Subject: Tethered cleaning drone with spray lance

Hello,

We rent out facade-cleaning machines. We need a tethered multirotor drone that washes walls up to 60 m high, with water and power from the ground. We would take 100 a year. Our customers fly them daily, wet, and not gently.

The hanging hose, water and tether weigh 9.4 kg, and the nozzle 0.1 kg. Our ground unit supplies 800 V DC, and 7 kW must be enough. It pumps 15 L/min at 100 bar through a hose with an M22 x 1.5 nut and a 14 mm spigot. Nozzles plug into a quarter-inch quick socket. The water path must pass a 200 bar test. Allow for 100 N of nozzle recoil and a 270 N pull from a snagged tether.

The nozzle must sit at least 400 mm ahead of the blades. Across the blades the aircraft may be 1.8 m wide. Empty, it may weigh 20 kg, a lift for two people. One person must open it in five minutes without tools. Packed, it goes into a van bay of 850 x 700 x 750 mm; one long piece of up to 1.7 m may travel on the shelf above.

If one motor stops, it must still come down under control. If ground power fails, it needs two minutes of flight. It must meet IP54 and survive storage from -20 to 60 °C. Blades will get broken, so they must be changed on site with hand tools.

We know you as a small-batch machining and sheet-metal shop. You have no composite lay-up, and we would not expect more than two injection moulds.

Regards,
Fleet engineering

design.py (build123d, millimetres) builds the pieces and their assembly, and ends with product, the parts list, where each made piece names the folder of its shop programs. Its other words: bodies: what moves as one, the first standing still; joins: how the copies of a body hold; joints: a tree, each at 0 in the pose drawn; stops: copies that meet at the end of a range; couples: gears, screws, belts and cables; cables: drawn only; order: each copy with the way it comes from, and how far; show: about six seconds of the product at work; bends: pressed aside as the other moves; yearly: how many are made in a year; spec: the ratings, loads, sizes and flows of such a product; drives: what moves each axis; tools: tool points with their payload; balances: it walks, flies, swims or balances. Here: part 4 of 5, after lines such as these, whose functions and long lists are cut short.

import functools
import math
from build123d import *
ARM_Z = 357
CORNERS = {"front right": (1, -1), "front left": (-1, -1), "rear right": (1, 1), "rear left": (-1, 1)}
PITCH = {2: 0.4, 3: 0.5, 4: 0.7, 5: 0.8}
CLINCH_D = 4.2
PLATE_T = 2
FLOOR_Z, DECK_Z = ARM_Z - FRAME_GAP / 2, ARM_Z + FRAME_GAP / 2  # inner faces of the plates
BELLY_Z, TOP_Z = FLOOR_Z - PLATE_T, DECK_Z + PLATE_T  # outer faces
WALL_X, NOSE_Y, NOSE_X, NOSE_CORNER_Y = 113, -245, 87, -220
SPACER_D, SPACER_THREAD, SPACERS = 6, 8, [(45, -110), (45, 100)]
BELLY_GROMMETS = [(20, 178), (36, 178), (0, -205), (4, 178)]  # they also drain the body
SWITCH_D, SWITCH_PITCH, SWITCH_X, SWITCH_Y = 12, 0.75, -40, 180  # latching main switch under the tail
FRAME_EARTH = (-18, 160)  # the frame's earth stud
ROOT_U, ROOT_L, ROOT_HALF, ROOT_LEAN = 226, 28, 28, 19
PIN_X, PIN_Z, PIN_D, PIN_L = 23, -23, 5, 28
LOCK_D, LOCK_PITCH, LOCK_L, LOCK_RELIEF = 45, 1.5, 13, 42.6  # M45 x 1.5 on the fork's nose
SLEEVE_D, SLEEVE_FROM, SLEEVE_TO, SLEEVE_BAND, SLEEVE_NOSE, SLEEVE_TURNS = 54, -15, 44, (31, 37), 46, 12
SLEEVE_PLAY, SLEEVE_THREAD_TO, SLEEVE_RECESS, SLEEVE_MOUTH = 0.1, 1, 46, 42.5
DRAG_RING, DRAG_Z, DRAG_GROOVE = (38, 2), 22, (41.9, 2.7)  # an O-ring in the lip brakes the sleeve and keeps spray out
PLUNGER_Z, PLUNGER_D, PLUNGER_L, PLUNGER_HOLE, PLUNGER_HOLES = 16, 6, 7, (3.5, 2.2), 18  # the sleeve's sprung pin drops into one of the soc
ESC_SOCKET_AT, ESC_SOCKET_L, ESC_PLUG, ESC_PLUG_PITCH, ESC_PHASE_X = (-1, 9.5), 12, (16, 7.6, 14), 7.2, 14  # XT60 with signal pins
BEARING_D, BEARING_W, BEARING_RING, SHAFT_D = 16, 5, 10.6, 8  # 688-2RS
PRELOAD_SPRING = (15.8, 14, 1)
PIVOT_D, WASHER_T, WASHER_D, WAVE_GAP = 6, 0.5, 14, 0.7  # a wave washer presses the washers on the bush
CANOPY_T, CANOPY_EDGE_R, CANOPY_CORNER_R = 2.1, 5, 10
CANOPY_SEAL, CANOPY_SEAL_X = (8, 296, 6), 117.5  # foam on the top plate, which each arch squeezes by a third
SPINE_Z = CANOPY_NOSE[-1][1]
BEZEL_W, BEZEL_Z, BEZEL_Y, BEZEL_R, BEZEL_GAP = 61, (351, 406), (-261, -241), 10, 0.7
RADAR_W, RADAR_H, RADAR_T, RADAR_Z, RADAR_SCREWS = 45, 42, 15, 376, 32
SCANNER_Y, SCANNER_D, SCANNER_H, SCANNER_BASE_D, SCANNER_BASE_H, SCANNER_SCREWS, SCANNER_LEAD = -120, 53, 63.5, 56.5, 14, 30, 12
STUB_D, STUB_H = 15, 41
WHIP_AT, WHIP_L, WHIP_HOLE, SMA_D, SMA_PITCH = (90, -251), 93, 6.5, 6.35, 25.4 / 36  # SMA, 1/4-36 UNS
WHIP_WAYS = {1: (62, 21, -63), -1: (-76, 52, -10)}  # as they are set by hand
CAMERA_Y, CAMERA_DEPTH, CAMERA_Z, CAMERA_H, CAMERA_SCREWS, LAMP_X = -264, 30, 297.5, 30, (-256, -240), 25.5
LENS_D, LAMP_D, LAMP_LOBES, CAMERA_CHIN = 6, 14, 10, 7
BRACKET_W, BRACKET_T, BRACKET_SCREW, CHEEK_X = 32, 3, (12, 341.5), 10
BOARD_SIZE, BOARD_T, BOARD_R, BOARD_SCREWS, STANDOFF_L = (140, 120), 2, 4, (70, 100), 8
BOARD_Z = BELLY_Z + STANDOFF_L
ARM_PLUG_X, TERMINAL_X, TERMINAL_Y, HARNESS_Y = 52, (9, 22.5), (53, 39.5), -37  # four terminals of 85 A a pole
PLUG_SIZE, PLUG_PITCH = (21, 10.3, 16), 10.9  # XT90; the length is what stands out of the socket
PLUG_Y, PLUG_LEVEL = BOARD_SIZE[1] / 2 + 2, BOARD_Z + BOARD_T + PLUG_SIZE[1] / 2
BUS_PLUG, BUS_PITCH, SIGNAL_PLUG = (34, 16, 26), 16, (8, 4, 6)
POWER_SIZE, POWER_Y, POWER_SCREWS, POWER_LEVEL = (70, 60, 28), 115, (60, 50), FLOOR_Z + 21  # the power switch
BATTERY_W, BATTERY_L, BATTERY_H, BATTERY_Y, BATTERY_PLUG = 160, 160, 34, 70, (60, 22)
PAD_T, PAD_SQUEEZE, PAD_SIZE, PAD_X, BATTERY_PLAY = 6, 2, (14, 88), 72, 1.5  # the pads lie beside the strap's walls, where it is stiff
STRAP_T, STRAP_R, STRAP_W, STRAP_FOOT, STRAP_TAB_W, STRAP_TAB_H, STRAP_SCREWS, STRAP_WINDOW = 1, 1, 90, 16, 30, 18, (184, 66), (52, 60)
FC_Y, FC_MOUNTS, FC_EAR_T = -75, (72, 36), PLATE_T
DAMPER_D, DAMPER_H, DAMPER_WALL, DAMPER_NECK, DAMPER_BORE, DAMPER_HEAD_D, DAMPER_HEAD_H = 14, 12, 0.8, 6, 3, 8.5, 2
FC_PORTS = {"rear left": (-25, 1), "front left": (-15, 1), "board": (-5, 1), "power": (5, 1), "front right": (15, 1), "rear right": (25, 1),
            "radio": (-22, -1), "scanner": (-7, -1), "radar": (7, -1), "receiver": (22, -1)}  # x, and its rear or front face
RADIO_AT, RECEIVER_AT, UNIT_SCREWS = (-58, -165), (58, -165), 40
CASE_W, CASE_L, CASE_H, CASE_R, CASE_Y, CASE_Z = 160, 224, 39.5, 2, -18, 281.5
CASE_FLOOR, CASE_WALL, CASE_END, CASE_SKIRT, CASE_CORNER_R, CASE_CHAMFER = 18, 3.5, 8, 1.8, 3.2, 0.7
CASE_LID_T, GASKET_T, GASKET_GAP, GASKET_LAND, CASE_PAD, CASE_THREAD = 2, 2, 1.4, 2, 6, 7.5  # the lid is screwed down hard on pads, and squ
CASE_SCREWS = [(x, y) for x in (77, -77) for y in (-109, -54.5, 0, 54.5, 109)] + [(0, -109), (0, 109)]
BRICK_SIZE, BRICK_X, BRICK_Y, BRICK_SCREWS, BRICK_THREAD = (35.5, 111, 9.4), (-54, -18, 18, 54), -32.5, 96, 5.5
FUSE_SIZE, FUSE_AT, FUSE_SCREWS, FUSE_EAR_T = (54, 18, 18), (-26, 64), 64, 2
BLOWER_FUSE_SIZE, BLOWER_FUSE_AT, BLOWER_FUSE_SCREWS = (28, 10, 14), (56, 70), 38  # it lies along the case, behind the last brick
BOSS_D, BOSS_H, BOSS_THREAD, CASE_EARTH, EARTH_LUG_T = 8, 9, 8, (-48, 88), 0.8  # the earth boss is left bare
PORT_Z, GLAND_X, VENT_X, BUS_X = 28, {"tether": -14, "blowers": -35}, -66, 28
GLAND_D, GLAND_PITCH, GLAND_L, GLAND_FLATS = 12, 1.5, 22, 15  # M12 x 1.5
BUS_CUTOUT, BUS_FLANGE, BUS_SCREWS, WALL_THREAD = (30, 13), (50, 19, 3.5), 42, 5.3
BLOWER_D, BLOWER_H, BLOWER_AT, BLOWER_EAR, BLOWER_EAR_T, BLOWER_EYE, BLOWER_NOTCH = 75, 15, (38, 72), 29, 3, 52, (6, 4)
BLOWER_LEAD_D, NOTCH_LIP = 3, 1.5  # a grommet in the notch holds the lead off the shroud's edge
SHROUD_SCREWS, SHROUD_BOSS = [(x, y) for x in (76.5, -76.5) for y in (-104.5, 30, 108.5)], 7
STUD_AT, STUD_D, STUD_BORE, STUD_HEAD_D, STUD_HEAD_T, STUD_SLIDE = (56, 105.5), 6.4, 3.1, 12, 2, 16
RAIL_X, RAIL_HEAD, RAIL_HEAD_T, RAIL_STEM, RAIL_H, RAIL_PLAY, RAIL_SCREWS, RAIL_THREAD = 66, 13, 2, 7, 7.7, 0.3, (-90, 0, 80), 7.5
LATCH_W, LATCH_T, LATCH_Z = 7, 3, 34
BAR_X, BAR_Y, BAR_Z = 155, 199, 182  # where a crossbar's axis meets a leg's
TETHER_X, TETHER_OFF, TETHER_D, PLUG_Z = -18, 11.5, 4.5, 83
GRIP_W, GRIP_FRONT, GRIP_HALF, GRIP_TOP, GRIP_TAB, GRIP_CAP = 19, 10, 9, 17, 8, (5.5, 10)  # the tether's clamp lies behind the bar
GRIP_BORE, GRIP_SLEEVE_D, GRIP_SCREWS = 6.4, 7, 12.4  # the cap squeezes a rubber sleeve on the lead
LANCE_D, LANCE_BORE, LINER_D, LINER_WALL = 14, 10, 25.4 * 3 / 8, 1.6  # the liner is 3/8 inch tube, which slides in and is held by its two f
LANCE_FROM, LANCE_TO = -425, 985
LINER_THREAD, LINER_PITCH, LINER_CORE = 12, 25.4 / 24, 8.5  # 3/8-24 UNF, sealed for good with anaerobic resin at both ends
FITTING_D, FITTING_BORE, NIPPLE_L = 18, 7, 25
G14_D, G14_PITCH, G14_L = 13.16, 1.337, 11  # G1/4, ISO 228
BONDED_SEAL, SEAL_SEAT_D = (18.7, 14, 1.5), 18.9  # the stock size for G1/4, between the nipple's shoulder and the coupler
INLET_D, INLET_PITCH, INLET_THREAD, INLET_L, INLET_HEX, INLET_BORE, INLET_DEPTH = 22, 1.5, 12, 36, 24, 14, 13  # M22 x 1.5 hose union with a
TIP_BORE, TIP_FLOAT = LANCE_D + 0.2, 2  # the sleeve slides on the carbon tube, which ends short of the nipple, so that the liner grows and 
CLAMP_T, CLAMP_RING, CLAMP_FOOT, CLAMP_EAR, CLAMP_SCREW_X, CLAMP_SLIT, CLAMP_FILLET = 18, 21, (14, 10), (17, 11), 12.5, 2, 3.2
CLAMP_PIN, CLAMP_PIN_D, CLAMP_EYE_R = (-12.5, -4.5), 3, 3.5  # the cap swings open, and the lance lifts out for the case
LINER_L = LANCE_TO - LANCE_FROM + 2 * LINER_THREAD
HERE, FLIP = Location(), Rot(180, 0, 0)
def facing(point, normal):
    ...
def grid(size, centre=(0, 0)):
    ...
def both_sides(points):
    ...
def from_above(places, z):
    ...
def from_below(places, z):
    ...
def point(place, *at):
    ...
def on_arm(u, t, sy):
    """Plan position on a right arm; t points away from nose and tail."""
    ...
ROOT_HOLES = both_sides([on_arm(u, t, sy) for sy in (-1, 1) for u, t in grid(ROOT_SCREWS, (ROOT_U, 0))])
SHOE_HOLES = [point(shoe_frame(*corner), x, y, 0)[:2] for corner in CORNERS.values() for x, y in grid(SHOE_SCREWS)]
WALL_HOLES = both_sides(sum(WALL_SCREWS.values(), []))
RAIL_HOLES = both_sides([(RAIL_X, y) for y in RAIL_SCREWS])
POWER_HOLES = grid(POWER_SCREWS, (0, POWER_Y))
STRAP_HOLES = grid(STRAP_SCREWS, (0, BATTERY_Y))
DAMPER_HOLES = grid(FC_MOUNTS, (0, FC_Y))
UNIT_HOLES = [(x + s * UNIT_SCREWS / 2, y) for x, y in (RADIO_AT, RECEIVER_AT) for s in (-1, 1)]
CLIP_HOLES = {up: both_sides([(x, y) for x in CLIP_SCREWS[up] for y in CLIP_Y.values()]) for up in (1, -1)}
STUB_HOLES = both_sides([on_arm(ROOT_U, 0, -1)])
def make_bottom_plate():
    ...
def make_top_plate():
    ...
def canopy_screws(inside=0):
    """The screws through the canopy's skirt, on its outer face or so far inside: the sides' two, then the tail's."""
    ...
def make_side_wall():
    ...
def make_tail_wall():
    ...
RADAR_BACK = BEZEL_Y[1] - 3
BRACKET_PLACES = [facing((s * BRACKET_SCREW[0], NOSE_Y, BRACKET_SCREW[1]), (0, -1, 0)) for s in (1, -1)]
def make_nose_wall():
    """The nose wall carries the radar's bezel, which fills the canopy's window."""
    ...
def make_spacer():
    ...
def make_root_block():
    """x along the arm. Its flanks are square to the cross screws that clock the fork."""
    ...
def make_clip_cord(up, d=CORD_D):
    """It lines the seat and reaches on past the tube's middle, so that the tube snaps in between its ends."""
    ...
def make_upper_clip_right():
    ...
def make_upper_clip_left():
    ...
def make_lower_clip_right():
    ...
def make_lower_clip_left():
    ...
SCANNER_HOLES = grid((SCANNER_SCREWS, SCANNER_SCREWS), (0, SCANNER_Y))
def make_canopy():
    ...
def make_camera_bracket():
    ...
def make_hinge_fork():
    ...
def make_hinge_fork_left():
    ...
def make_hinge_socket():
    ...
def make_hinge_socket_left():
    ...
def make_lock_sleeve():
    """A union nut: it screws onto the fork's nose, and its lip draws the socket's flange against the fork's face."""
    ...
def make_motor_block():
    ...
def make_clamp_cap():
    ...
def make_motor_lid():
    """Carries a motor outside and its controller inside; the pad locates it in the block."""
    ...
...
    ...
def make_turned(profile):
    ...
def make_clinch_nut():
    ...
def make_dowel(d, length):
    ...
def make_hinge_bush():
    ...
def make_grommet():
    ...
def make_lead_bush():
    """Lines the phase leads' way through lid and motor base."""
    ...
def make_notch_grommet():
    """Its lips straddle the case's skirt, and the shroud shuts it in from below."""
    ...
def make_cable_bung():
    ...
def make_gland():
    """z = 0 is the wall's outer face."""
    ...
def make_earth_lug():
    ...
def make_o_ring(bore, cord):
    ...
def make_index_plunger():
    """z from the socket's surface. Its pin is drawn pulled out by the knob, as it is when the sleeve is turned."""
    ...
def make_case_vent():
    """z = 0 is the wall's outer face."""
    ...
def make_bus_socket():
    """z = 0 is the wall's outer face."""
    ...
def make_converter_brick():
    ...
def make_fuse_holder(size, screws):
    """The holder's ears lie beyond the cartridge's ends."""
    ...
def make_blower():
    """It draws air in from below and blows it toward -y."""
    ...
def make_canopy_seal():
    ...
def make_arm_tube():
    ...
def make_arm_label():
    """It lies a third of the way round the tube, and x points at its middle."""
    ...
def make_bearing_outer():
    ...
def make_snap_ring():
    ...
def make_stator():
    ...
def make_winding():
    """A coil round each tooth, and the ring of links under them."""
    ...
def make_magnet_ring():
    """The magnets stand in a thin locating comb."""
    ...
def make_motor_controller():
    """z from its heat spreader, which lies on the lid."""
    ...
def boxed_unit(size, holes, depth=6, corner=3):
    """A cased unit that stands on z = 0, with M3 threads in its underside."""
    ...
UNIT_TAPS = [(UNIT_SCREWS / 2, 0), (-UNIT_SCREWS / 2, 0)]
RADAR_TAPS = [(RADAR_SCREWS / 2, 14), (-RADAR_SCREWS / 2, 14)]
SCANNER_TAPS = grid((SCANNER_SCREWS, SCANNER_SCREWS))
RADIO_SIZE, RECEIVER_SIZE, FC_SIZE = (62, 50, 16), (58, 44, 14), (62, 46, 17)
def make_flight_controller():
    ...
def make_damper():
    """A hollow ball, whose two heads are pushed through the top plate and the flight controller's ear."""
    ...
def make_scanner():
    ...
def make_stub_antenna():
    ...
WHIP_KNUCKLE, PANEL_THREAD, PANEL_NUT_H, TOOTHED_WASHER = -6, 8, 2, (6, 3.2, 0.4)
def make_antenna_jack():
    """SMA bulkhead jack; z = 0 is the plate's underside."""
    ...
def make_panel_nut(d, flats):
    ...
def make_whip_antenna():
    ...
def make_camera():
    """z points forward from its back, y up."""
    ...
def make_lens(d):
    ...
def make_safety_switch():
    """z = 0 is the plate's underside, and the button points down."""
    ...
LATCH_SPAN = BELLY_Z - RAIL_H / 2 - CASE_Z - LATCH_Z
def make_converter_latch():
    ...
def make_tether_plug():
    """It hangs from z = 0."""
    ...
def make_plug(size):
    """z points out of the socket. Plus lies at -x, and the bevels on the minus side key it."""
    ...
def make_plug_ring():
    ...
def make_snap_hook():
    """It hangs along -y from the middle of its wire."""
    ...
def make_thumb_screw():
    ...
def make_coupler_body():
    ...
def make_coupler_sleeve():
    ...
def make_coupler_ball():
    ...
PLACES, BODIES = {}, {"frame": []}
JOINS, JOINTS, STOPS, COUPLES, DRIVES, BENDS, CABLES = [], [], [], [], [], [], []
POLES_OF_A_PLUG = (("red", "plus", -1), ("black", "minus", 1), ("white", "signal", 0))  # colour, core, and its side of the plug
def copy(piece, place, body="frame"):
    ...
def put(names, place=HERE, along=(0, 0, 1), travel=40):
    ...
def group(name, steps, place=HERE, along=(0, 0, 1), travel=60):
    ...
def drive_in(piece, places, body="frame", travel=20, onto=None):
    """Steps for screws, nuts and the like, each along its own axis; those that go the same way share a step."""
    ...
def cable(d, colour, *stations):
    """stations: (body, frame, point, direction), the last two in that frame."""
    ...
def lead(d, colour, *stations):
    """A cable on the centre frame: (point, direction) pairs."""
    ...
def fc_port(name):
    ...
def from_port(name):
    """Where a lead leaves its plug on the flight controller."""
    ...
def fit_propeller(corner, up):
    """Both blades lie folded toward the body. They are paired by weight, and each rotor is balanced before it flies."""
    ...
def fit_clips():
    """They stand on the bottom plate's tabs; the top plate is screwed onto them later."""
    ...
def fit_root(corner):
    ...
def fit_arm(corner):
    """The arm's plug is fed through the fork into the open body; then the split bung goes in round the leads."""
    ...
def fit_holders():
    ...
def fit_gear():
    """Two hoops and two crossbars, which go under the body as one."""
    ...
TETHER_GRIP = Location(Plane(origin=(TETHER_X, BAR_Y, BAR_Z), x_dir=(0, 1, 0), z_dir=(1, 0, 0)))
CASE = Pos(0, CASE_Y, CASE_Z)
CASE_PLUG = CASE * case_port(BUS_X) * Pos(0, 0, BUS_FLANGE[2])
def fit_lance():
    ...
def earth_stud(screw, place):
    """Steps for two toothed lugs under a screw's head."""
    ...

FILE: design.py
def fit_converter():
    """Built and wired with its lid off. It is lifted into its rails and slid forward to the latches."""
    on_case = lambda places: [CASE * p for p in places]
    top, boss, bus = CASE_H + CASE_LID_T, CASE_FLOOR + BOSS_H, CASE * case_port(BUS_X)
    catches = [p * Pos(0, 0, STRAP_T) for p in (CASE * Pos(s * RAIL_X, -CASE_L / 2, LATCH_Z) * Rot(90, 0, 0) for s in (1, -1))]
    shroud = [put(copy("Converter shroud", CASE)), put([copy("Blower", p) for p in on_case(from_above(both_sides([BLOWER_AT]), 0))]),
              *drive_in("Button screw M3x10", on_case(from_below(BLOWER_HOLES, -STRAP_T))), *drive_in("Lock nut M3", on_case(from_above(BLOWER_HOLES, BLOWER_EAR_T)))]
    steps = [put(copy("Converter case", CASE)), put([copy("Converter brick", CASE * Pos(x, BRICK_Y, CASE_FLOOR)) for x in BRICK_X]),  # on heat paste
             *drive_in("Cap screw M3x14", on_case(from_above(BRICK_HOLES, CASE_FLOOR + BRICK_SIZE[2]))),
             put(copy("Tether fuse", CASE * Pos(*FUSE_AT, CASE_FLOOR))), put(copy("Blower fuse", CASE * Pos(*BLOWER_FUSE_AT, CASE_FLOOR) * Rot(0, 0, 90))),
             *drive_in("Cap screw M3x8", on_case(from_above(FUSE_HOLES, boss + FUSE_EAR_T))),
             *drive_in("Cable gland", on_case(ROUND_PORTS[:-1])), *drive_in("Case vent", on_case(ROUND_PORTS[-1:])),
             *drive_in("Bus socket", [bus], travel=30), *drive_in("Button screw M3x8", [p * Pos(0, 0, BUS_FLANGE[2]) for p in on_case(BUS_PLACES)]),
             *earth_stud("Cap screw M4x8", CASE * Pos(*CASE_EARTH, boss)), put(copy("Converter gasket", CASE * Pos(0, 0, CASE_H - GASKET_GAP))), put(copy("Converter lid", CASE * Pos(0, 0, CASE_H))),
             *drive_in("Toothed washer M3", on_case(from_above(CASE_SCREWS, top))), *drive_in("Button screw M3x8", on_case(from_above(CASE_SCREWS, top + TOOTHED_WASHER[2]))),
             *drive_in("Converter stud", on_case(from_above(STUD_HOLES, top))), *drive_in("Button screw M3x12", on_case(from_above(STUD_HOLES, top + STUD_H))),
             put(copy("Notch grommet", CASE * Pos(0, (CASE_L - CASE_SKIRT) / 2, 0)), along=(0, 0, -1)),
             *group("shroud", shroud, along=(0, 0, -1)), *drive_in("Button screw M3x6", on_case(from_below(SHROUD_SCREWS, -STRAP_T)))]
    return [{"group": "converter", "steps": steps}, {"put": ["@converter"], "path": [[0, STUD_SLIDE, 0], [0, 0, -20], [0, 2 * CASE_L, 0]]}, *drive_in("Converter latch", catches),
            *drive_in("Button screw M3x8", [p * Pos(0, y, LATCH_T) for p in catches for y in (0, LATCH_SPAN)]), *drive_in("Bus plug", [CASE_PLUG])]


def fit_belly():
    """All that stands on the bottom plate or hangs under it."""
    plate, nose = copy("Bottom plate", Pos(0, 0, BELLY_Z)), copy("Nose wall", HERE)
    radar = Pos(0, RADAR_BACK, RADAR_Z) * Rot(90, 0, 0)
    steps = [put(plate), put([copy("Standoff M3x8", p) for p in from_above(grid(BOARD_SCREWS), BELLY_Z)], along=(0, 0, -1)), *drive_in("Grommet", from_above(BELLY_GROMMETS, BELLY_Z)),
             put(copy("Safety switch", Pos(SWITCH_X, SWITCH_Y, BELLY_Z)), along=(0, 0, -1)), put(copy("Switch nut", Pos(SWITCH_X, SWITCH_Y, FLOOR_Z))),
             *drive_in("Button screw M4x10", from_below([FRAME_EARTH], BELLY_Z)), put(copy("Earth lug", Pos(*FRAME_EARTH, FLOOR_Z) * Rot(0, 0, -90))), *drive_in("Lock nut M4", from_above([FRAME_EARTH], FLOOR_Z + EARTH_LUG_T)),
             put(copy("Power switch", Pos(0, POWER_Y, FLOOR_Z))), *drive_in("Button screw M3x6", from_below(POWER_HOLES, BELLY_Z))]
    JOINS.extend([f"Standoff M3x8-{k + 1}", plate, "press"] for k in range(4))
    for s in (1, -1):
        jack = Pos(s * WHIP_AT[0], WHIP_AT[1], BELLY_Z)
        steps.append(put([copy("Antenna jack", jack), copy("Whip antenna", jack * facing((0, 0, WHIP_KNUCKLE), WHIP_WAYS[s]))], along=(0, 0, -1)))
        steps.append(put(copy("Antenna nut", jack * Pos(0, 0, PLATE_T))))
    for corner in CORNERS:
        steps += fit_root(corner)
    steps += [*drive_in("Cap screw M4x8", from_below(ROOT_HOLES, BELLY_Z)),
              put([copy("Converter rail", Pos(s * RAIL_X, RAIL_FROM, BELLY_Z)) for s in (1, -1)], along=(0, 0, -1)), *drive_in("Button screw M3x8", from_above(RAIL_HOLES, FLOOR_Z)),
              *fit_gear(), *drive_in("Button screw M4x8", from_above(SHOE_HOLES, FLOOR_Z))]
    nose_steps = [put(nose), put(copy("Wall radar", radar), radar), *drive_in("Button screw M3x8", [radar * p for p in from_below(RADAR_TAPS, RADAR_BACK - BEZEL_Y[1])])]
    camera = Pos(0, CAMERA_Y + CAMERA_DEPTH, CAMERA_Z) * Rot(90, 0, 0)
    camera_steps = [put([copy("Camera", camera), copy("Camera lens", camera * Pos(0, 0, CAMERA_DEPTH)), *[copy("Camera lamp", camera * Pos(s * LAMP_X, -1, CAMERA_DEPTH)) for s in (1, -1)]]), put(copy("Camera bracket", HERE)),
                    *drive_in("Button screw M3x8", from_above([(0, y) for y in CAMERA_SCREWS], CAMERA_Z + CAMERA_H / 2 + BRACKET_T))]
    return [*steps, *group("nose", nose_steps), put([copy("Tail wall", HERE), copy("Side wall", HERE), copy("Side wall", Rot(0, 0, 180))], travel=60),
            *drive_in("Tapping screw 2.9x9.5", from_below(WALL_HOLES, BELLY_Z)), *fit_clips(), put([copy("Spacer", p) for p in from_above(both_sides(SPACERS), FLOOR_Z)]),
            *drive_in("Button screw M3x8", from_below(both_sides(SPACERS), BELLY_Z)), put(copy("Power board", Pos(0, 0, BOARD_Z))), *drive_in("Button screw M3x8", from_above(grid(BOARD_SCREWS), BOARD_Z + BOARD_T)),
            *fit_converter(), *group("camera", camera_steps, along=(0, -1, 0)), *drive_in("Tapping screw 2.9x9.5", [p * Pos(0, 0, BRACKET_T) for p in BRACKET_PLACES])]


BATTERY_SOCKET = Pos(BATTERY_PLUG[0], BATTERY_Y - BATTERY_L / 2, TOP_Z + BATTERY_PLUG[1]) * Rot(90, 0, 0)


def fit_deck():
    """The top plate with the avionics, and then the battery."""
    plate, strap_at = copy("Top plate", Pos(0, 0, DECK_Z)), Pos(0, BATTERY_Y, TOP_Z)
    pads = [copy("Battery pad", strap_at * Pos(s * PAD_X, 0, 0)) for s in (1, -1)]
    strap, upper_pads = copy("Battery strap", strap_at), [copy("Battery pad", strap_at * Pos(s * PAD_X, 0, STRAP_H - STRAP_T - PAD_T)) for s in (1, -1)]
    JOINS.extend([*[[pad, plate, "glue"] for pad in pads], *[[pad, strap, "glue"] for pad in upper_pads]])
    deck = [put(plate), *drive_in("Clinch nut M3", from_below(STRAP_HOLES, DECK_Z), onto=(plate, "press")),
            put([copy("Radio", Pos(*RADIO_AT, TOP_Z)), copy("Satellite receiver", Pos(*RECEIVER_AT, TOP_Z))]),
            *drive_in("Damper", from_above(DAMPER_HOLES, TOP_Z + DAMPER_H / 2)), *drive_in("Button screw M3x6", from_below(UNIT_HOLES, DECK_Z)),
            put(copy("Flight controller", Pos(0, FC_Y, TOP_Z + DAMPER_H)))]
    return [*group("deck", deck), *drive_in("Cap screw M4x8", from_above(ROOT_HOLES, TOP_Z)), *drive_in("Tapping screw 2.9x9.5", from_above(WALL_HOLES + CLIP_HOLES[1], TOP_Z)),
            *drive_in("Button screw M3x8", from_above(both_sides(SPACERS), TOP_Z)), *drive_in("Stub antenna", from_above(STUB_HOLES, TOP_Z)),
            *drive_in("Signal plug", map(fc_port, FC_PORTS), travel=10), put(pads),
            put(copy("Backup battery", strap_at * Pos(0, 0, PAD_T - PAD_SQUEEZE))), *group("strap", [put(strap), put(upper_pads, along=(0, 0, -1))]), *drive_in("Button screw M3x6", from_above(STRAP_HOLES, TOP_Z + STRAP_T)),
            *drive_in("Bus plug", [BATTERY_SOCKET], travel=15)]


def fit_canopy():
    canopy, scanner = copy("Canopy", HERE), copy("Scanner", Pos(0, SCANNER_Y, SPINE_Z))
    JOINS.append([scanner, canopy, "glue"])  # a bed of silicone keeps spray out of the holes under it
    steps = [put(canopy), put(scanner), *drive_in("Button screw M3x8", from_below(SCANNER_HOLES, SPINE_Z - CANOPY_T))]
    seals = drive_in("Canopy seal", from_above(both_sides([(CANOPY_SEAL_X, 0)]), TOP_Z), onto=("Top plate-1", "glue"))
    return [*seals, *group("canopy", steps, travel=130), *drive_in("Tapping screw 2.9x9.5", canopy_screws())]


def fit_tether_plug():
    at = Pos(TETHER_X, BAR_Y + TETHER_OFF, PLUG_Z)
    sleeve, cap = copy("Grip sleeve", TETHER_GRIP * GRIP_LEAD * FLIP), copy("Tether cap", TETHER_GRIP)
    JOINS.append([sleeve, cap, "clamp"])
    return [put([copy("Tether plug", at), copy("Tether plug ring", at * Pos(0, 0, -25.5))], along=(0, 0, -1)), put(sleeve, along=(0, 1, 0)),
            put(cap, along=(0, 1, 0)), *drive_in("Button screw M3x12", [TETHER_GRIP * p * Pos(0, 0, GRIP_CAP[0]) for p in GRIP_PLACES])]


def wire_converter():
    """The tether's three cores, the links that put the four bricks in parallel at both ends, and the leads to socket and blowers."""
    wire = lambda d, colour, *stations: cable(d, colour, *[("frame", CASE, at, along) for at, along in stations])
    inlet, outlet = (BRICK_Y + s * BRICK_SIZE[1] / 2 for s in (-1, 1))
    z, over, wall, mouth = CASE_FLOOR + 5, CASE_H - 4.5, CASE_L / 2 - CASE_END, CASE_L / 2 + GLAND_L
    (fuse_x, fuse_y), (earth_x, earth_y), boss, pins = FUSE_AT, CASE_EARTH, CASE_FLOOR + BOSS_H, CASE_L / 2 - 2 * CASE_END
    fan = ((GLAND_X["tether"], wall - 4, PORT_Z), (0, -1, 0))
    wire(2, "green", fan, ((earth_x + 22, earth_y, boss + 1), (-1, 0, 0)), ((earth_x + 8, earth_y, boss + 0.4), (-1, 0, 0)))
    wire(2, "green", ((BUS_X, pins, PORT_Z - 4), (0, -1, 0)), ((0, earth_y - 8, z), (-1, 0, 0)), ((earth_x + 8, earth_y - 12, boss), (-1, 0, 0)), ((earth_x, earth_y - 8, boss + 1.2), (0, 1, 0)))
    wire(2, "red", fan, ((fuse_x + 20, fuse_y + FUSE_SIZE[1] / 2, PORT_Z), (0, -1, 0)))
    wire(2, "red", ((fuse_x - 20, fuse_y - FUSE_SIZE[1] / 2, over - 4), (0, -1, 0)), ((-44, outlet, over), (0, -1, 0)), ((-44, inlet, over), (0, -1, 0)), ((-53, inlet - 9, z + 6), (-1, 0, -1)), ((BRICK_X[0] - 8, inlet, z), (0, 1, 0)))
    wire(2, "black", fan, ((8, fuse_y + 8, over), (0, -1, 0)), ((-28, outlet - 20, over), (0, -1, 0)), ((-28, inlet, over), (0, -1, 0)), ((-37, inlet - 9, z + 6), (-1, 0, -1)), ((BRICK_X[0] + 8, inlet, z), (0, 1, 0)))
    for colour, side, rise in (("red", -8, -1), ("black", 8, 6)):
        for a, b in zip(BRICK_X, BRICK_X[1:]):
            for d, y, out in ((2, inlet, -1), (6, outlet, 1)):
                wire(d, colour, ((a + side, y, z), (0, out, 0)), (((a + b) / 2 + side, y + out * (7 + 2 * d), z + rise), (1, 0, 0)), ((b + side, y, z), (0, -out, 0)))
        wire(7, colour, ((BRICK_X[2] + side, outlet, z), (0, 1, 0)), ((BUS_X + math.copysign(BUS_PITCH / 2, side), pins, PORT_Z), (0, 1, 0)))
    wire(2, "white", ((BRICK_X[2], outlet, z + 3), (0, 1, 0)), ((BUS_X, pins, PORT_Z + 4), (0, 1, 0)))
    x, notch, low = GLAND_X["blowers"], BLOWER_NOTCH[1] / 2, (-20, mouth + 4, -22)
    cores, holder_x, holder_y = ((-12, earth_y - 2, over), (-1, 0, 0)), BLOWER_FUSE_AT[0] - BLOWER_FUSE_SIZE[1] / 2, BLOWER_FUSE_AT[1]
    wire(1.5, "red", ((BRICK_X[3] - 8, outlet, z), (0, 1, 0)), ((holder_x - 5, holder_y - 15, z), (0, 1, 0)), ((holder_x, holder_y - 10, z), (1, 0, 0)))
    wire(1.5, "red", ((holder_x, holder_y + 10, PORT_Z), (-1, 0, 0)), ((BUS_X + BUS_PITCH / 2, earth_y - 2, over), (-1, 0, 0)), cores)
    wire(1.5, "black", ((BRICK_X[2] + 8, outlet, z + 3), (0, 1, 0)), ((BUS_X, outlet + 16, over), (0, 1, 0)), ((BUS_X, fuse_y, over), (0, 1, 0)), cores)
    wire(BLOWER_LEAD_D, "black", cores, ((x, wall, PORT_Z), (0, 1, 0)), ((x, mouth, PORT_Z), (0, 1, 0)),
         ((x + 2, mouth + 22, 0), (0.2, 0, -1)), (low, (0.5, -1, 0)), ((-10, mouth - 8, -6), (0, -0.3, 1)), ((0, CASE_L / 2 + 3, notch), (0, -1, 0)), ((0, CASE_L / 2 - 10, notch), (0, -1, 0)))
    for s in (1, -1):
        wire(1.5, "black", ((0, CASE_L / 2 - 10, notch), (0, -1, 0)), ((s * (BLOWER_AT[0] - 32), BLOWER_AT[1] + 19.5, BLOWER_H / 2), (s, -0.6, 0)))
    hang = BAR_Y + TETHER_OFF
    lead(TETHER_D, "black", ((TETHER_X, hang, PLUG_Z), (0, 0, 1)), ((TETHER_X, hang, BAR_Z + GRIP_TOP + 3), (0, 0, 1)), ((TETHER_X, hang - 12, 262), (0, -0.4, 1)),
         (point(CASE, GLAND_X["tether"], mouth, PORT_Z), (0, -1, 0)), (point(CASE, *fan[0]), fan[1]))

def wire_body():
    """Converter and battery feed the power switch, which feeds the board."""
    half_w, half_l = POWER_SIZE[0] / 2, POWER_SIZE[1] / 2
    up_through = lambda gx, gy: [((gx, gy - 26, 302), (0, 1, 0)), ((gx, gy, BELLY_Z - 4), (0, 0, 1)), ((gx, gy, FLOOR_Z + 2), (0, 0, 1))]
    for (colour, _, s), grommet in zip(POLES_OF_A_PLUG[:2], BELLY_GROMMETS):
        pole = s * BUS_PITCH / 2
        lead(7, colour, (point(CASE_PLUG, pole, 0, BUS_PLUG[2]), (0, 1, 0)), *up_through(*grommet), ((20 + pole, POWER_Y + half_l, POWER_LEVEL), (0, -1, 0)))
        lead(7, colour, (point(BATTERY_SOCKET, pole, 0, BUS_PLUG[2]), (0, -1, 0)), ((74 + 6 * s, -64, TOP_Z + 3), (0.6, 0, -1)), ((85 + 5 * s, -36, ARM_Z + 14), (0, 1, 0)), ((85 + 5 * s, 80, ARM_Z + 14), (0, 1, 0)),
             ((half_w, POWER_Y + 10 + pole, POWER_LEVEL), (-1, 0, 0)))
        for x in TERMINAL_X:
            lead(6, colour, ((s * x, POWER_Y - half_l, POWER_LEVEL - 4), (0, -1, 0)), ((s * x, TERMINAL_Y[0] + 7, PLUG_LEVEL), (0, -1, 0)))
    (gx, gy), (ex, ey) = BELLY_GROMMETS[3], FRAME_EARTH
    lead(3, "black", (point(CASE_PLUG, 0, 4, BUS_PLUG[2]), (0, 1, 0)), *up_through(gx + 2, gy), ((-4, POWER_Y + half_l, POWER_LEVEL), (0, -1, 0)))
    lead(3, "green", (point(CASE_PLUG, 0, -4, BUS_PLUG[2]), (0, 1, 0)), *up_through(gx - 2, gy), ((gx, ey + 8, FLOOR_Z + 12), (0, -1, -0.3)), ((ex + 8, ey, FLOOR_Z + 1.6), (-1, 0, -0.2)))
    lead(2.5, "black", ((SWITCH_X, SWITCH_Y, BELLY_Z + 20), (0, 0, 1)), ((-32, 164, ARM_Z + 8), (0.5, -1, 0)), ((-24, POWER_Y + half_l, POWER_LEVEL), (0, -1, 0)))
    lead(3, "black", from_port("power"), ((5, -29, DECK_Z), (0, 0, -1)), ((5, -12, ARM_Z + 16), (0, 1, 0)), ((0, 50, ARM_Z + 16), (0, 1, 0)), ((0, POWER_Y - half_l, POWER_LEVEL + 3), (0, 1, 0)))
    lead(3, "grey", from_port("board"), ((-4, -28, DECK_Z), (0, 0.2, -1)), ((0, HARNESS_Y, BOARD_Z + BOARD_T + 7), (0, 0, -1)))
    lead(3, "black", from_port("scanner"), ((8, -170, TOP_Z + 26), (0, -1, 0)), ((-12, -192, TOP_Z + 30), (-1, 0, 0)), ((-32, -168, TOP_Z + 36), (0, 1, 0.1)),  # a loop, so that the canopy lifts clear before it is unplugged
         ((-14, SCANNER_Y - 8, SPINE_Z - 30), (0.7, 0.5, 0.5)), ((0, SCANNER_Y, SPINE_Z - 8), (0, 0, 1)), ((0, SCANNER_Y, SPINE_Z), (0, 0, 1)))
    lead(3, "black", from_port("radar"), ((16, -170, TOP_Z + 14), (0, -1, 0)), ((0, BEZEL_Y[1] + 20, RADAR_Z + 14), (0, -1, 0)), ((0, RADAR_BACK, RADAR_Z + 14), (0, -1, 0)))
    lead(3.5, "black", ((RADIO_AT[0] + RADIO_SIZE[0] / 2, RADIO_AT[1], TOP_Z + 10), (1, 0, 0)), ((-6, RADIO_AT[1] - 12, DECK_Z - 4), (0.2, -0.4, -1)), ((*BELLY_GROMMETS[2], FLOOR_Z + 4), (0, 0, -1)),
         ((*BELLY_GROMMETS[2], BELLY_Z - 6), (0, 0, -1)), ((0, CAMERA_Y + CAMERA_DEPTH, CAMERA_Z), (0, -1, 0)))
    for port, (x, y), size in (("radio", RADIO_AT, RADIO_SIZE), ("receiver", RECEIVER_AT, RECEIVER_SIZE)):
        lead(3, "grey", from_port(port), ((x - math.copysign(12, x), y + size[1] / 2, TOP_Z + 8), (0, -1, 0)))
    for s in (1, -1):
        x, y = on_arm(ROOT_U - STUB_D / 2, 0, -1)
        reach = [((RECEIVER_AT[0] + RECEIVER_SIZE[0] / 2, -155, TOP_Z + 6), (-1, 0, 0))] if s > 0 else [((-75, -128, TOP_Z + 6), (1, 0, 0)), ((20, -128, TOP_Z + 4), (1, 0, 0)), ((75, RECEIVER_AT[1] + RECEIVER_SIZE[1] / 2, TOP_Z + 5), (0, -1, 0))]
        lead(2, "black", ((s * x, y, TOP_Z + 1.5), (-s, 1, 0)), ((s * 128, -140, TOP_Z + 1.5), (-s, 0, 0)), ((s * 112, -140, TOP_Z + 1.5), (-s, 0, 0)), *reach)
        hole = (s * (WHIP_AT[0] - 12), FLOOR_Z + 20)
        lead(1.8, "black", ((RADIO_AT[0] + 12 * s, RADIO_AT[1] - RADIO_SIZE[1] / 2, TOP_Z + 8), (0, -1, 0)), ((RADIO_AT[0] + 12 * s, -213, DECK_Z - 2), (0, 0, -1)), ((hole[0] - 20 * (s > 0), -224, hole[1] + 4), (s > 0, -0.4, -0.3)),
             ((hole[0], NOSE_Y + 5, hole[1]), (0, -1, 0)), ((hole[0], NOSE_Y, hole[1]), (0, -1, 0)), ((s * WHIP_AT[0], WHIP_AT[1], BELLY_Z + 15), (0, 0, -1)))


ORDER = [*fit_belly(), *[step for corner in CORNERS for step in fit_arm(corner)], *fit_deck(), *fit_canopy(), *fit_lance(), *fit_tether_plug(),
         *[step for corner in CORNERS for up in (1, -1) for step in fit_propeller(corner, up)], *fit_holders()]

# Supply rails and what they feed:
#   tether 800 V, 9 A: plug, lead clamped to the rear crossbar, gland, 12 A fuse, four converter bricks in parallel.
#   earth: the third core ends on a bare boss of the converter's case. Toothed washers bond the lid, and a lead through the bus plug bonds the frame at its own stud.
#   converter 50 V, 93 A in hover and 130 A at most, where its modules' current limits are set: 6 AWG through a keyed 180 A plug to the power switch. Two 48 V blowers keep the case 30 K over the air in hover, 42 K at 6.5 kW.
#   blowers 50 V, 0.2 A: from the bricks through a 1 A fuse in the case and a two-core 24 AWG lead.
#   backup battery, with its own 150 A fuse: 6 AWG and a keyed 180 A plug to the power switch, for 130 A more during seconds, or for a landing that begins at 105 A and ends at 55 A.
#   power switch: an ideal diode in each input, so that neither source feeds the other; its charger holds the battery at 49.2 V with 2 A at most; it precharges the bus.
#   regeneration: the diodes let no current back, so a controller returns none above 53 V and lets its rotor coast down; the board's surge diode stands off 54 V.
#   bus 50 V: two 8 AWG links a pole to the power board, each with a two-hole lug on two terminals; no lug is drawn there
#   arms 50 V, 25 A in hover, 33 A at most and 66 A for seconds: a keyed XT90 plug and a 10 AWG pair each, forking to the keyed XT60 plugs of two 60 A controllers; three 12 AWG phase leads to each motor (50 A for seconds).
#   three fused modules on the power board, which take 75 V and surges of 100 V: 12 V, 20 W for radar, scanner and radio (10 W); 12 V, 15 W for camera and lamps (8 W);
#     5 V, 15 W for flight controller and satellite receiver (5 W). One harness leads to the flight controller, which passes them on.
#   signals: a twisted lead from the flight controller to each pair of controllers; a monitor lead from the converter by way of the power switch; coax to the two stub and two whip antennas.
#   stop: the main switch under the tail opens the power switch, which cuts drives and avionics off both sources. The radio's motor cut takes the controllers' signal away. There are no brakes or encoders.
#   snag: once the rotors lift 60 N more than the weight due at that height, the flight controller stops climbing and sinks until the tether slackens.
# Against spray, converter and sensors are sealed, the controllers are potted, the board is lacquered, and the rest lies under the canopy.
# Every screw in metal that has no lock nut is set with threadlocker, but for the earth screws; only the rotors' end screws are listed as glued
wire_converter()
wire_body()


def copies(name, piece):
    return [place * piece for place in PLACES[name]]


if __name__ == "__main__":
    assembly = Compound(children=[
        *copies("Bottom plate", make_bottom_plate()),  # Bottom plate
        *copies("Top plate", make_top_plate()),  # Top plate
        *copies("Nose wall", make_nose_wall()),  # Nose wall
        *copies("Side wall", make_side_wall()),  # Side wall
        *copies("Tail wall", make_tail_wall()),  # Tail wall
        *copies("Spacer", make_spacer()),  # Spacer
        *copies("Root block", make_root_block()),  # Root block
        *copies("Upper clip right", make_upper_clip_right()),  # Upper clip right
        *copies("Upper clip left", make_upper_clip_left()),  # Upper clip left
        *copies("Lower clip right", make_lower_clip_right()),  # Lower clip right
        *copies("Lower clip left", make_lower_clip_left()),  # Lower clip left
        *copies("Canopy", make_canopy()),  # Canopy
        *copies("Camera bracket", make_camera_bracket()),  # Camera bracket
        *copies("Hinge fork", make_hinge_fork()),  # Hinge fork
        *copies("Hinge fork left", make_hinge_fork_left()),  # Hinge fork left
        *copies("Hinge socket", make_hinge_socket()),  # Hinge socket
        *copies("Hinge socket left", make_hinge_socket_left()),  # Hinge socket left
        *copies("Lock sleeve", make_lock_sleeve()),  # Lock sleeve
        *copies("Motor block", make_motor_block()),  # Motor block
        *copies("Clamp cap", make_clamp_cap()),  # Clamp cap
        *copies("Motor lid", make_motor_lid()),  # Motor lid
        *copies("Motor base", make_motor_base()),  # Motor base
        *copies("Motor skirt", make_motor_skirt()),  # Motor skirt
        *copies("Rotor can", make_rotor_can()),  # Rotor can
        *copies("Bell cap", make_bell_cap()),  # Bell cap
        *copies("Rotor shaft", make_rotor_shaft()),  # Rotor shaft
        *copies("Bearing spacer", make_bearing_spacer()),  # Bearing spacer
        *copies("Propeller hub", make_propeller_hub()),  # Propeller hub
        *copies("Hub plate", make_hub_plate()),  # Hub plate
        *copies("Pivot sleeve", make_pivot_sleeve()),  # Pivot sleeve
        *copies("Blade CCW", make_blade_ccw()),  # Blade CCW
        *copies("Blade CW", make_blade_cw()),  # Blade CW
        *copies("Blade bush", make_blade_bush()),  # Blade bush
        *copies("Blade holder", make_blade_holder()),  # Blade holder
        *copies("Converter case", make_converter_case()),  # Converter case
        *copies("Converter shroud", make_converter_shroud()),  # Converter shroud
        *copies("Converter lid", make_converter_lid()),  # Converter lid
        *copies("Converter stud", make_converter_stud()),  # Converter stud
        *copies("Converter gasket", make_converter_gasket()),  # Converter gasket
        *copies("Converter rail", make_converter_rail()),  # Converter rail
        *copies("Battery strap", make_battery_strap()),  # Battery strap
        *copies("Battery pad", make_battery_pad()),  # Battery pad
        *copies("Power board", make_power_board()),  # Power board
        *copies("Leg socket", make_leg_socket()),  # Leg socket
        *copies("Leg", make_leg()),  # Leg
        *copies("Skid", make_skid()),  # Skid
        *copies("Elbow", make_elbow()),  # Elbow
        *copies("Leg collar", make_leg_collar()),  # Leg collar
        *copies("Bar end", make_bar_end()),  # Bar end
        *copies("Crossbar", make_crossbar()),  # Crossbar
        *copies("Tether clamp", make_tether_clamp()),  # Tether clamp
        *copies("Tether cap", make_tether_cap()),  # Tether cap
        *copies("Lance clamp front", make_lance_clamp_front()),  # Lance clamp front
        *copies("Lance clamp rear", make_lance_clamp_rear()),  # Lance clamp rear
        *copies("Lance cap", make_lance_cap()),  # Lance cap
        *copies("Lance cap black", make_lance_cap()),  # Lance cap black
        *copies("Hose hanger", make_hose_hanger()),  # Hose hanger
        *copies("Lance liner", make_lance_liner()),  # Lance liner
        *copies("Outlet nipple", make_outlet_nipple()),  # Outlet nipple
        *copies("Inlet union", make_inlet_union()),  # Inlet union
        *copies("Tip sleeve", make_tip_sleeve()),  # Tip sleeve
        *copies("Arm tube", make_arm_tube()),  # Arm tube
        *copies("Lance tube", ring(LANCE_D, LANCE_BORE, LANCE_TO - TIP_FLOAT - LANCE_FROM)),  # Lance tube
        *copies("Hinge pin", make_dowel(PIN_D, PIN_L)),  # Hinge pin
        *copies("Hinge bush", make_hinge_bush()),  # Hinge bush
        *copies("Index plunger", make_index_plunger()),  # Index plunger
        *copies("Arm label", make_arm_label()),  # Arm label
        *copies("Cap pin", make_dowel(CLAMP_PIN_D, CLAMP_T)),  # Cap pin
        *copies("Stator core", make_stator()),  # Stator core
        *copies("Stator winding", make_winding()),  # Stator winding
        *copies("Magnet ring", make_magnet_ring()),  # Magnet ring
        *copies("Bearing outer ring", make_bearing_outer()),  # Bearing outer ring
        *copies("Bearing inner ring", ring(BEARING_RING, SHAFT_D, BEARING_W)),  # Bearing inner ring
        *copies("Snap ring", make_snap_ring()),  # Snap ring
        *copies("Preload spring", ring(*PRELOAD_SPRING)),  # Preload spring
        *copies("Washer M5", ring(10, 5.3, 1)),  # Washer M5
        *copies("Friction washer", ring(WASHER_D, PIVOT_D + 0.1, WASHER_T)),  # Friction washer
        *copies("Wave washer M6", ring(12, 6.4, 0.5)),  # Wave washer M6
        *copies("Motor controller", make_motor_controller()),  # Motor controller
        *copies("Controller plug", make_plug(ESC_PLUG)),  # Controller plug
        *copies("Converter brick", make_converter_brick()),  # Converter brick
        *copies("Tether fuse", make_fuse_holder(FUSE_SIZE, FUSE_SCREWS)),  # Tether fuse
        *copies("Blower fuse", make_fuse_holder(BLOWER_FUSE_SIZE, BLOWER_FUSE_SCREWS)),  # Blower fuse
        *copies("Blower", make_blower()),  # Blower
        *copies("Bus socket", make_bus_socket()),  # Bus socket
        *copies("Bus plug", make_plug(BUS_PLUG)),  # Bus plug
        *copies("Power switch", boxed_unit(POWER_SIZE, grid(POWER_SCREWS))),  # Power switch
        *copies("Cable gland", make_gland()),  # Cable gland
        *copies("Case vent", make_case_vent()),  # Case vent
        *copies("Toothed washer M3", ring(*TOOTHED_WASHER)),  # Toothed washer M3
        *copies("Earth lug", make_earth_lug()),  # Earth lug
        *copies("Cable bung", make_cable_bung()),  # Cable bung
        *copies("Canopy seal", make_canopy_seal()),  # Canopy seal
        *copies("Upper clip cord", make_clip_cord(1)),  # Upper clip cord
        *copies("Lower clip cord", make_clip_cord(-1)),  # Lower clip cord
        *copies("O-ring 38x2", make_o_ring(*DRAG_RING)),  # O-ring 38x2
        *copies("Bonded seal", ring(*BONDED_SEAL)),  # Bonded seal
        *copies("Grip sleeve", ring(GRIP_SLEEVE_D, TETHER_D, GRIP_CAP[1])),  # Grip sleeve
        *copies("Notch grommet", make_notch_grommet()),  # Notch grommet
        *copies("Converter latch", make_converter_latch()),  # Converter latch
        *copies("Backup battery", boxed_unit((BATTERY_W, BATTERY_L, BATTERY_H), ())),  # Backup battery
        *copies("Flight controller", make_flight_controller()),  # Flight controller
        *copies("Damper", make_damper()),  # Damper
        *copies("Radio", boxed_unit(RADIO_SIZE, UNIT_TAPS)),  # Radio
        *copies("Satellite receiver", boxed_unit(RECEIVER_SIZE, UNIT_TAPS)),  # Satellite receiver
        *copies("Wall radar", boxed_unit((RADAR_W, RADAR_H, RADAR_T), RADAR_TAPS)),  # Wall radar
        *copies("Scanner", make_scanner()),  # Scanner
        *copies("Stub antenna", make_stub_antenna()),  # Stub antenna
        *copies("Antenna jack", make_antenna_jack()),  # Antenna jack
        *copies("Antenna nut", make_panel_nut(SMA_D, 8)),  # Antenna nut
        *copies("Whip antenna", make_whip_antenna()),  # Whip antenna
        *copies("Camera", make_camera()),  # Camera
        *copies("Camera lens", make_lens(LENS_D)),  # Camera lens
        *copies("Camera lamp", make_lens(LAMP_D)),  # Camera lamp
        *copies("Safety switch", make_safety_switch()),  # Safety switch
        *copies("Switch nut", make_panel_nut(SWITCH_D, 14)),  # Switch nut
        *copies("Grommet", make_grommet()),  # Grommet
        *copies("Power plug", make_plug(PLUG_SIZE)),  # Power plug
        *copies("Signal plug", make_plug(SIGNAL_PLUG)),  # Signal plug
        *copies("Lead bush", make_lead_bush()),  # Lead bush
        *copies("Tether plug", make_tether_plug()),  # Tether plug
        *copies("Tether plug ring", make_plug_ring()),  # Tether plug ring
        *copies("Snap hook", make_snap_hook()),  # Snap hook
        *copies("Thumb screw", make_thumb_screw()),  # Thumb screw
        *copies("Coupler body", make_coupler_body()),  # Coupler body
        *copies("Coupler sleeve", make_coupler_sleeve()),  # Coupler sleeve
        *copies("Coupler ball", make_coupler_ball()),  # Coupler ball
        *copies("Standoff M3x8", ring(CLINCH_D, 3, STANDOFF_L)),  # Standoff M3x8
        *copies("Clinch nut M3", make_clinch_nut()),  # Clinch nut M3
        *copies("Lock nut M3", make_lock_nut(3)),  # Lock nut M3
        *copies("Lock nut M4", make_lock_nut(4)),  # Lock nut M4
        *copies("Set screw M4x4", make_turned([(0, -4), (3, -4), (4, -3.5), (4, 0), (2, 0), (2, -2), (0, -2)])),  # Set screw M4x4
        *copies("Button screw M3x10", make_screw("ISO7380", 3, 10)),  # Button screw M3x10
        *copies("Button screw M3x12", make_screw("ISO7380", 3, 12)),  # Button screw M3x12
        *copies("Button screw M3x16", make_screw("ISO7380", 3, 16)),  # Button screw M3x16
        *copies("Button screw M3x20", make_screw("ISO7380", 3, 20)),  # Button screw M3x20
        *copies("Button screw M3x22", make_screw("ISO7380", 3, 22)),  # Button screw M3x22
        *copies("Button screw M3x25", make_screw("ISO7380", 3, 25)),  # Button screw M3x25
        *copies("Button screw M3x5", make_screw("ISO7380", 3, 5)),  # Button screw M3x5
        *copies("Button screw M3x6", make_screw("ISO7380", 3, 6)),  # Button screw M3x6
        *copies("Button screw M3x8", make_screw("ISO7380", 3, 8)),  # Button screw M3x8
        *copies("Button screw M4x10", make_screw("ISO7380", 4, 10)),  # Button screw M4x10
        *copies("Button screw M4x14", make_screw("ISO7380", 4, 14)),  # Button screw M4x14
        *copies("Button screw M4x18", make_screw("ISO7380", 4, 18)),  # Button screw M4x18
        *copies("Button screw M4x32", make_screw("ISO7380", 4, 32)),  # Button screw M4x32
        *copies("Button screw M4x8", make_screw("ISO7380", 4, 8)),  # Button screw M4x8
        *copies("Button screw M5x10", make_screw("ISO7380", 5, 10)),  # Button screw M5x10
        *copies("Cap screw M3x14", make_screw("ISO4762", 3, 14)),  # Cap screw M3x14
        *copies("Cap screw M3x8", make_screw("ISO4762", 3, 8)),  # Cap screw M3x8
        *copies("Cap screw M4x8", make_screw("ISO4762", 4, 8)),  # Cap screw M4x8
        *copies("Countersunk screw M4x10", make_screw("ISO10642", 4, 10)),  # Countersunk screw M4x10
        *copies("Pan screw M2x5", make_screw("ISO7045", 2, 5)),  # Pan screw M2x5
        *copies("Tapping screw 2.9x9.5", make_screw("TAPPING", 2.9, 9.5)),  # Tapping screw 2.9x9.5
    ])

ALU, HARD_ALU, SHEET_ALU, STAINLESS, NYLON = "aluminium 6061-T6", "aluminium 7075-T6", "aluminium 5052-H32", "stainless steel 303", "PA12"
BLACK, BRIGHT, DYED = "black anodised", "aluminium", "#232326 plastic"
MADE = {
    "Bottom plate": (ALU, BLACK), "Top plate": (ALU, BLACK), "Nose wall": (NYLON, DYED), "Side wall": (NYLON, DYED),
    "Tail wall": (NYLON, DYED), "Spacer": (ALU, BLACK), "Root block": (ALU, BLACK), "Upper clip right": (NYLON, DYED),
    "Upper clip left": (NYLON, DYED), "Lower clip right": (NYLON, DYED), "Lower clip left": (NYLON, DYED), "Canopy": ("ASA", "white plastic"),
    "Camera bracket": (NYLON, DYED), "Hinge fork": (HARD_ALU, BLACK), "Hinge socket": (HARD_ALU, BLACK), "Lock sleeve": (HARD_ALU, BLACK),
    "Motor block": (ALU, BLACK), "Clamp cap": (ALU, BLACK), "Motor lid": (ALU, BLACK), "Motor base": (ALU, BRIGHT),
    "Motor skirt": (ALU, BLACK), "Rotor can": ("mild steel S235", "black paint"), "Bell cap": (ALU, BRIGHT), "Rotor shaft": (STAINLESS, "stainless steel"),
    "Bearing spacer": (ALU, BRIGHT), "Propeller hub": (HARD_ALU, BLACK), "Hub plate": (HARD_ALU, BLACK), "Pivot sleeve": (STAINLESS, "stainless steel"),
    "Blade CCW": ("PA6-GF30", DYED), "Blade CW": ("PA6-GF30", DYED), "Blade holder": ("foam", "#303034 plastic"), "Converter case": (ALU, BLACK),
    "Converter shroud": (SHEET_ALU, BLACK), "Converter lid": (SHEET_ALU, BLACK), "Converter rail": (ALU, BLACK), "Battery strap": (SHEET_ALU, BRIGHT),
    "Battery pad": ("foam", "#303034 plastic"), "Power board": ("FR4", "green"), "Leg socket": (ALU, BLACK), "Leg": (ALU, BLACK),
    "Skid": (ALU, BLACK), "Elbow": (NYLON, DYED), "Leg collar": (ALU, BLACK), "Bar end": (ALU, BLACK),
    "Crossbar": (ALU, BLACK), "Tether clamp": (ALU, BLACK), "Lance clamp front": (ALU, BRIGHT), "Lance clamp rear": (ALU, BLACK),
    "Lance liner": ("stainless steel 304", "stainless steel"), "Outlet nipple": (STAINLESS, "stainless steel"), "Inlet union": ("brass C360", "brass"), "Tip sleeve": (ALU, BLACK),
    "Converter gasket": ("foam", "black rubber"), "Converter stud": (STAINLESS, "stainless steel"), "Tether cap": (ALU, BLACK), "Lance cap": (ALU, BRIGHT),
    "Hose hanger": (ALU, BLACK), "Blade bush": ("brass C360", "brass"), "Hinge fork left": (HARD_ALU, BLACK), "Hinge socket left": (HARD_ALU, BLACK),
}
STANDARDS = {"Cap screw": "ISO4762", "Button screw": "ISO7380", "Pan screw": "ISO7045", "Countersunk screw": "ISO10642", "Set screw": "ISO4026", "Tapping screw": "TAPPING", "Lock nut": "ISO10511",
             "Standoff": "STANDOFF", "Clinch nut": "CLINCH", "Wave washer": "DIN137", "Washer": "ISO7089"}


def thread(d, place, length, male=False, pitch=None):
    return {"male": male, "d": d, "pitch": pitch or PITCH[d], "from": point(place, 0, 0, 0), "to": point(place, 0, 0, -length)}


def underside(holes, depth=6):
    return [thread(3, place, depth) for place in from_below(holes, 0)]


def unit(name, material, finish, grams, threads=()):
    return {"bought": name, "material": material, "finish": finish, "grams": grams, **({"threads": list(threads)} if threads else {})}


WOUND_STATOR, QUICK_COUPLER = "wound outrunner stator 52 x 18, 24 slots, 190 rpm/V, 50 V 1600 W", "quick coupler 1/4 inch, G1/4 female, 280 bar, with sprung sleeve and O-ring"
CAMERA_UNIT, WHIP_UNIT, PLUG_UNIT = "camera IP67 with two LED lamps, 12 V 8 W", "whip antenna 2.4 GHz with knuckle and SMA bulkhead jack", "circular cable plug, 2 poles and earth, touch-safe, 1000 V 10 A, IP67"
PIECES = {
    **{name: {"folder": name.lower().replace(" ", "_"), "material": material, "finish": finish} for name, (material, finish) in MADE.items()},
    **{name: {"bought": f"{STANDARDS[kind]} {size}", "finish": "stainless steel"} for name in PLACES for kind, _, size in [name.rpartition(" ")] if kind in STANDARDS},
    "Lance cap black": {"folder": "lance_cap", "material": ALU, "finish": BLACK},
    "Arm tube": unit("woven carbon fibre tube 32 x 29 x 400, with an outer glass ply that insulates it from aluminium", "carbon fibre", "#1b1b1d plastic", 90),
    "Lance tube": unit("carbon fibre tube 14 x 10 x 1408", "carbon fibre", "#242426 plastic", 160),
    "Hinge pin": {"bought": f"ISO2338 {PIN_D}x{PIN_L}", "finish": "stainless steel"},
    "Cap pin": {"bought": f"ISO2338 {CLAMP_PIN_D}x{CLAMP_T}", "finish": "stainless steel"},
    "Hinge bush": unit("flanged polymer plain bearing 5 x 7 x 6", "acetal (POM)", "grey plastic", 0.3),
    "Index plunger": unit("miniature index plunger M6 x 1 with a sprung 3 mm pin and a pull knob, with locking patch", "stainless steel", "stainless steel", 4, [thread(PLUNGER_D, Pos(0, 0, PLUNGER_L + 0.6), PLUNGER_L - 0.4, True, 1)]),
    "Arm label": unit("self-adhesive vinyl label 40 x 34, printed: hold this arm, then turn the sleeve", "plastic", "#e8c020 plastic", 0.4),
    "Stator core": unit(WOUND_STATOR, "electrical steel", "#5d7a2e paint", 126),
    "Stator winding": unit(WOUND_STATOR, "copper", "copper", 63),
    "Magnet ring": unit("rotor magnet set 58 x 18, 28 poles, N45SH", "neodymium", "nickel", 47),
    "Bearing outer ring": {"bought": "BEARING 688"},
    "Bearing inner ring": {"bought": "BEARING 688"},
    "Snap ring": {**unit("snap ring SB 16 for a bore", "spring steel", "blackened steel", 0.6), "flexible": True},
    "Preload spring": unit("nested two-turn wave spring for a 688 bearing, 14 x 15.8, free length 2, 50 N at 1", "stainless spring steel", "stainless steel", 0.2),
    "Friction washer": unit("PTFE thrust washer 6 x 14 x 0.5", "PTFE", "black plastic", 0.15),
    "Motor controller": unit("potted sensorless motor controller 14S 60 A, with a regeneration limit set to 53 V, an XT60 socket and two signal pins", "aluminium", "#34383f plastic", 58),
    "Controller plug": unit("XT60 cable plug, keyed, 2 poles 60 A and two signal pins", "PA6", "#e8c020 plastic", 4),
    "Converter brick": unit("bus converter module 800 V to 50 V, 35 A, 97.7%, with its current limit set to 32.5 A", "aluminium", "#9aa0a6 paint", 145),
    "Tether fuse": unit("fuse 10 x 38, 1000 V DC 12 A, in a covered holder with mounting ears", "PA6", "black plastic", 28),
    "Blower fuse": unit("time-lag ceramic fuse 5 x 20, 300 V DC 1 A, in a covered holder with mounting ears", "PA6", "black plastic", 5),
    "Blower": unit("radial blower fan 75 x 15, 48 V 5 W, 20 m3/h, IP68", "PBT", "black plastic", 45),
    "Bus socket": unit("flanged panel socket with gasket, keyed, 2 poles 180 A, earth and two signal pins, IP67", "PA6", "black plastic", 25),
    "Bus plug": unit("anti-spark cable plug, keyed, 2 poles 180 A, earth and two signal pins, IP67", "PA6", "black plastic", 25),
    "Power switch": unit("potted solid-state power switch, 60 V, two 200 A inputs with ideal diodes, precharge and a 12S charger of 2 A", "aluminium", "#34383f plastic", 160, underside(grid(POWER_SCREWS))),
    "Cable gland": unit("cable gland M12 x 1.5 for 3 to 7 mm, IP68", "PA6", "black plastic", 3.5, [thread(GLAND_D, HERE, PANEL_THREAD, True, GLAND_PITCH)]),
    "Case vent": unit("membrane vent plug M12 x 1.5, IP68", "PA6", "black plastic", 2, [thread(GLAND_D, HERE, PANEL_THREAD, True, GLAND_PITCH)]),
    "Toothed washer M3": unit("toothed washer DIN 6798 A 3.2", "stainless steel", "stainless steel", 0.06),
    "Earth lug": unit("toothed ring lug M4 for the earth wire", "copper", "nickel", 0.4),
    "Cable bung": unit("split rubber cable insert for a 25 bore, three holes", "rubber EPDM", "black rubber", 4),
    **{f"{level} clip cord": unit(f"round EPDM cord 3, 70 Shore A, cut to {length}", "rubber EPDM", "black rubber", 0.6) for level, length in (("Upper", 65), ("Lower", 66))},
    "Canopy seal": unit("self-adhesive closed-cell EPDM foam strip 8 x 6", "foam", "#303034 plastic", 2),
    "O-ring 38x2": {"bought": "ORING 38x2", "material": "rubber NBR", "finish": "black rubber"},
    "Bonded seal": unit("bonded seal washer 14 x 18.7 x 1.5 for G1/4, stainless with NBR lip, 400 bar", "stainless steel", "stainless steel", 1.2),
    "Grip sleeve": unit("slit rubber cable sleeve 4.5 x 7 x 10", "rubber EPDM", "black rubber", 0.3),
    "Notch grommet": unit("slide-in rubber grommet for a 6 x 4 notch, bore 3", "rubber EPDM", "black rubber", 0.2),
    "Converter latch": unit("miniature draw latch with keeper, 7 x 20", "stainless steel", "stainless steel", 4),
    "Backup battery": unit("lithium battery pack in a hard plastic case, 12S 44.4 V 7 Ah 25C, with protection board, 150 A fuse, thermistor and keyed 180 A socket", "plastic", "#27406e plastic", 1900),
    "Flight controller": unit("flight controller with triple IMU and carrier board, 5 V 4 W", "aluminium", "#e0701c paint", 75),
    "Damper": unit("hollow push-in vibration damper 14 x 12, silicone 30 Shore A, necks 6 x 2", "silicone", "black rubber", 0.7),
    "Radio": unit("control and video radio 2.4 GHz, 12 V 4 W", "aluminium", "#4a4e55 paint", 75, underside(UNIT_TAPS)),
    "Satellite receiver": unit("dual-antenna RTK satellite receiver, 5 V 1 W", "aluminium", "#4a4e55 paint", 50, underside(UNIT_TAPS)),
    "Wall radar": unit("distance radar 77 GHz, 12 V 2 W, IP67", "plastic", "#606066 plastic", 40, underside(RADAR_TAPS)),
    "Scanner": unit("360 degree laser scanner, 12 V 4 W, IP65", "plastic", "#18181a plastic", 150, underside(SCANNER_TAPS, 7)),
    "Stub antenna": unit("helix satellite antenna 15 x 41 with M4 stud", "plastic", "#18181a plastic", 12, [thread(4, HERE, 7, True)]),
    "Antenna jack": unit(WHIP_UNIT, "brass", "nickel", 3, [thread(SMA_D, FLIP, PANEL_THREAD, True, SMA_PITCH)]),
    "Antenna nut": unit("panel nut 1/4-36", "brass", "nickel", 0.5, [thread(SMA_D, FLIP, PANEL_NUT_H, pitch=SMA_PITCH)]),
    "Whip antenna": unit(WHIP_UNIT, "plastic", "#18181a plastic", 5),
    "Camera": unit(CAMERA_UNIT, "plastic", "#46464c plastic", 68, [thread(3, facing((0, CAMERA_H / 2, CAMERA_Y + CAMERA_DEPTH - y), (0, 1, 0)), 6) for y in CAMERA_SCREWS]),
    "Camera lens": unit(CAMERA_UNIT, "glass", "#08080c plastic", 0.15),
    "Camera lamp": unit(CAMERA_UNIT, "acrylic", "#e8e8e0 plastic", 0.4),
    "Safety switch": unit("sealed latching push switch 12 mm, 60 V 1 A, IP67", "stainless steel", "stainless steel", 8, [thread(SWITCH_D, FLIP, PANEL_THREAD, True, SWITCH_PITCH)]),
    "Switch nut": unit("panel nut M12 x 0.75", "brass", "nickel", 1, [thread(SWITCH_D, FLIP, PANEL_NUT_H, pitch=SWITCH_PITCH)]),
    "Grommet": unit("rubber grommet 8.5 x 12 x 2", "rubber EPDM", "black rubber", 0.6),
    "Power plug": unit("XT90 cable plug, keyed, 2 poles, 90 A", "PA6", "#e8c020 plastic", 7),
    "Signal plug": unit("latching signal plug, keyed, 1.25 pitch", "PA6", "white plastic", 0.2),
    "Lead bush": unit("flanged nylon cable bush 7.7 x 9 x 11", "PA6", "black plastic", 0.2),
    "Tether plug": unit(PLUG_UNIT, "aluminium", "aluminium", 22),
    "Tether plug ring": unit(PLUG_UNIT, "aluminium", "#c0281e paint", 1),
    "Snap hook": unit("snap hook 4 x 40", "stainless steel", "stainless steel", 8),
    "Thumb screw": unit("knurled thumb screw M4 x 11", "stainless steel", "#18181a plastic", 4, [thread(4, HERE, 11, True)]),
    "Coupler body": unit(QUICK_COUPLER, "brass", "brass", 40, [thread(G14_D, FLIP, G14_L, pitch=G14_PITCH)]),

    "Coupler sleeve": unit(QUICK_COUPLER, "brass", "brass", 22),
    "Coupler ball": unit(QUICK_COUPLER, "stainless steel", "stainless steel", 0.1),
}
PIECES["Hinge fork"]["threads"] = PIECES["Hinge fork left"]["threads"] = [thread(LOCK_D, HERE, LOCK_L, True, LOCK_PITCH)]
PIECES["Lock sleeve"]["threads"] = [thread(LOCK_D, Pos(0, 0, SLEEVE_THREAD_TO), SLEEVE_THREAD_TO - SLEEVE_FROM, False, LOCK_PITCH)]
PIECES["Lance liner"]["threads"] = [thread(LINER_D, place, LINER_THREAD, True, LINER_PITCH) for place in (FLIP, Pos(0, 0, LINER_L))]
PIECES["Outlet nipple"]["threads"] = [thread(LINER_D, FLIP, LINER_SEAT, False, LINER_PITCH), thread(G14_D, Pos(0, 0, NIPPLE_L + G14_L), G14_L - 2, True, G14_PITCH)]
PIECES["Inlet union"]["threads"] = [thread(LINER_D, FLIP, LINER_SEAT, False, LINER_PITCH), thread(INLET_D, Pos(0, 0, INLET_L), INLET_THREAD, True, INLET_PITCH)]

NAMED = lambda word: [joint["name"] for joint in JOINTS if joint["name"].rstrip(" ab").endswith(word)]
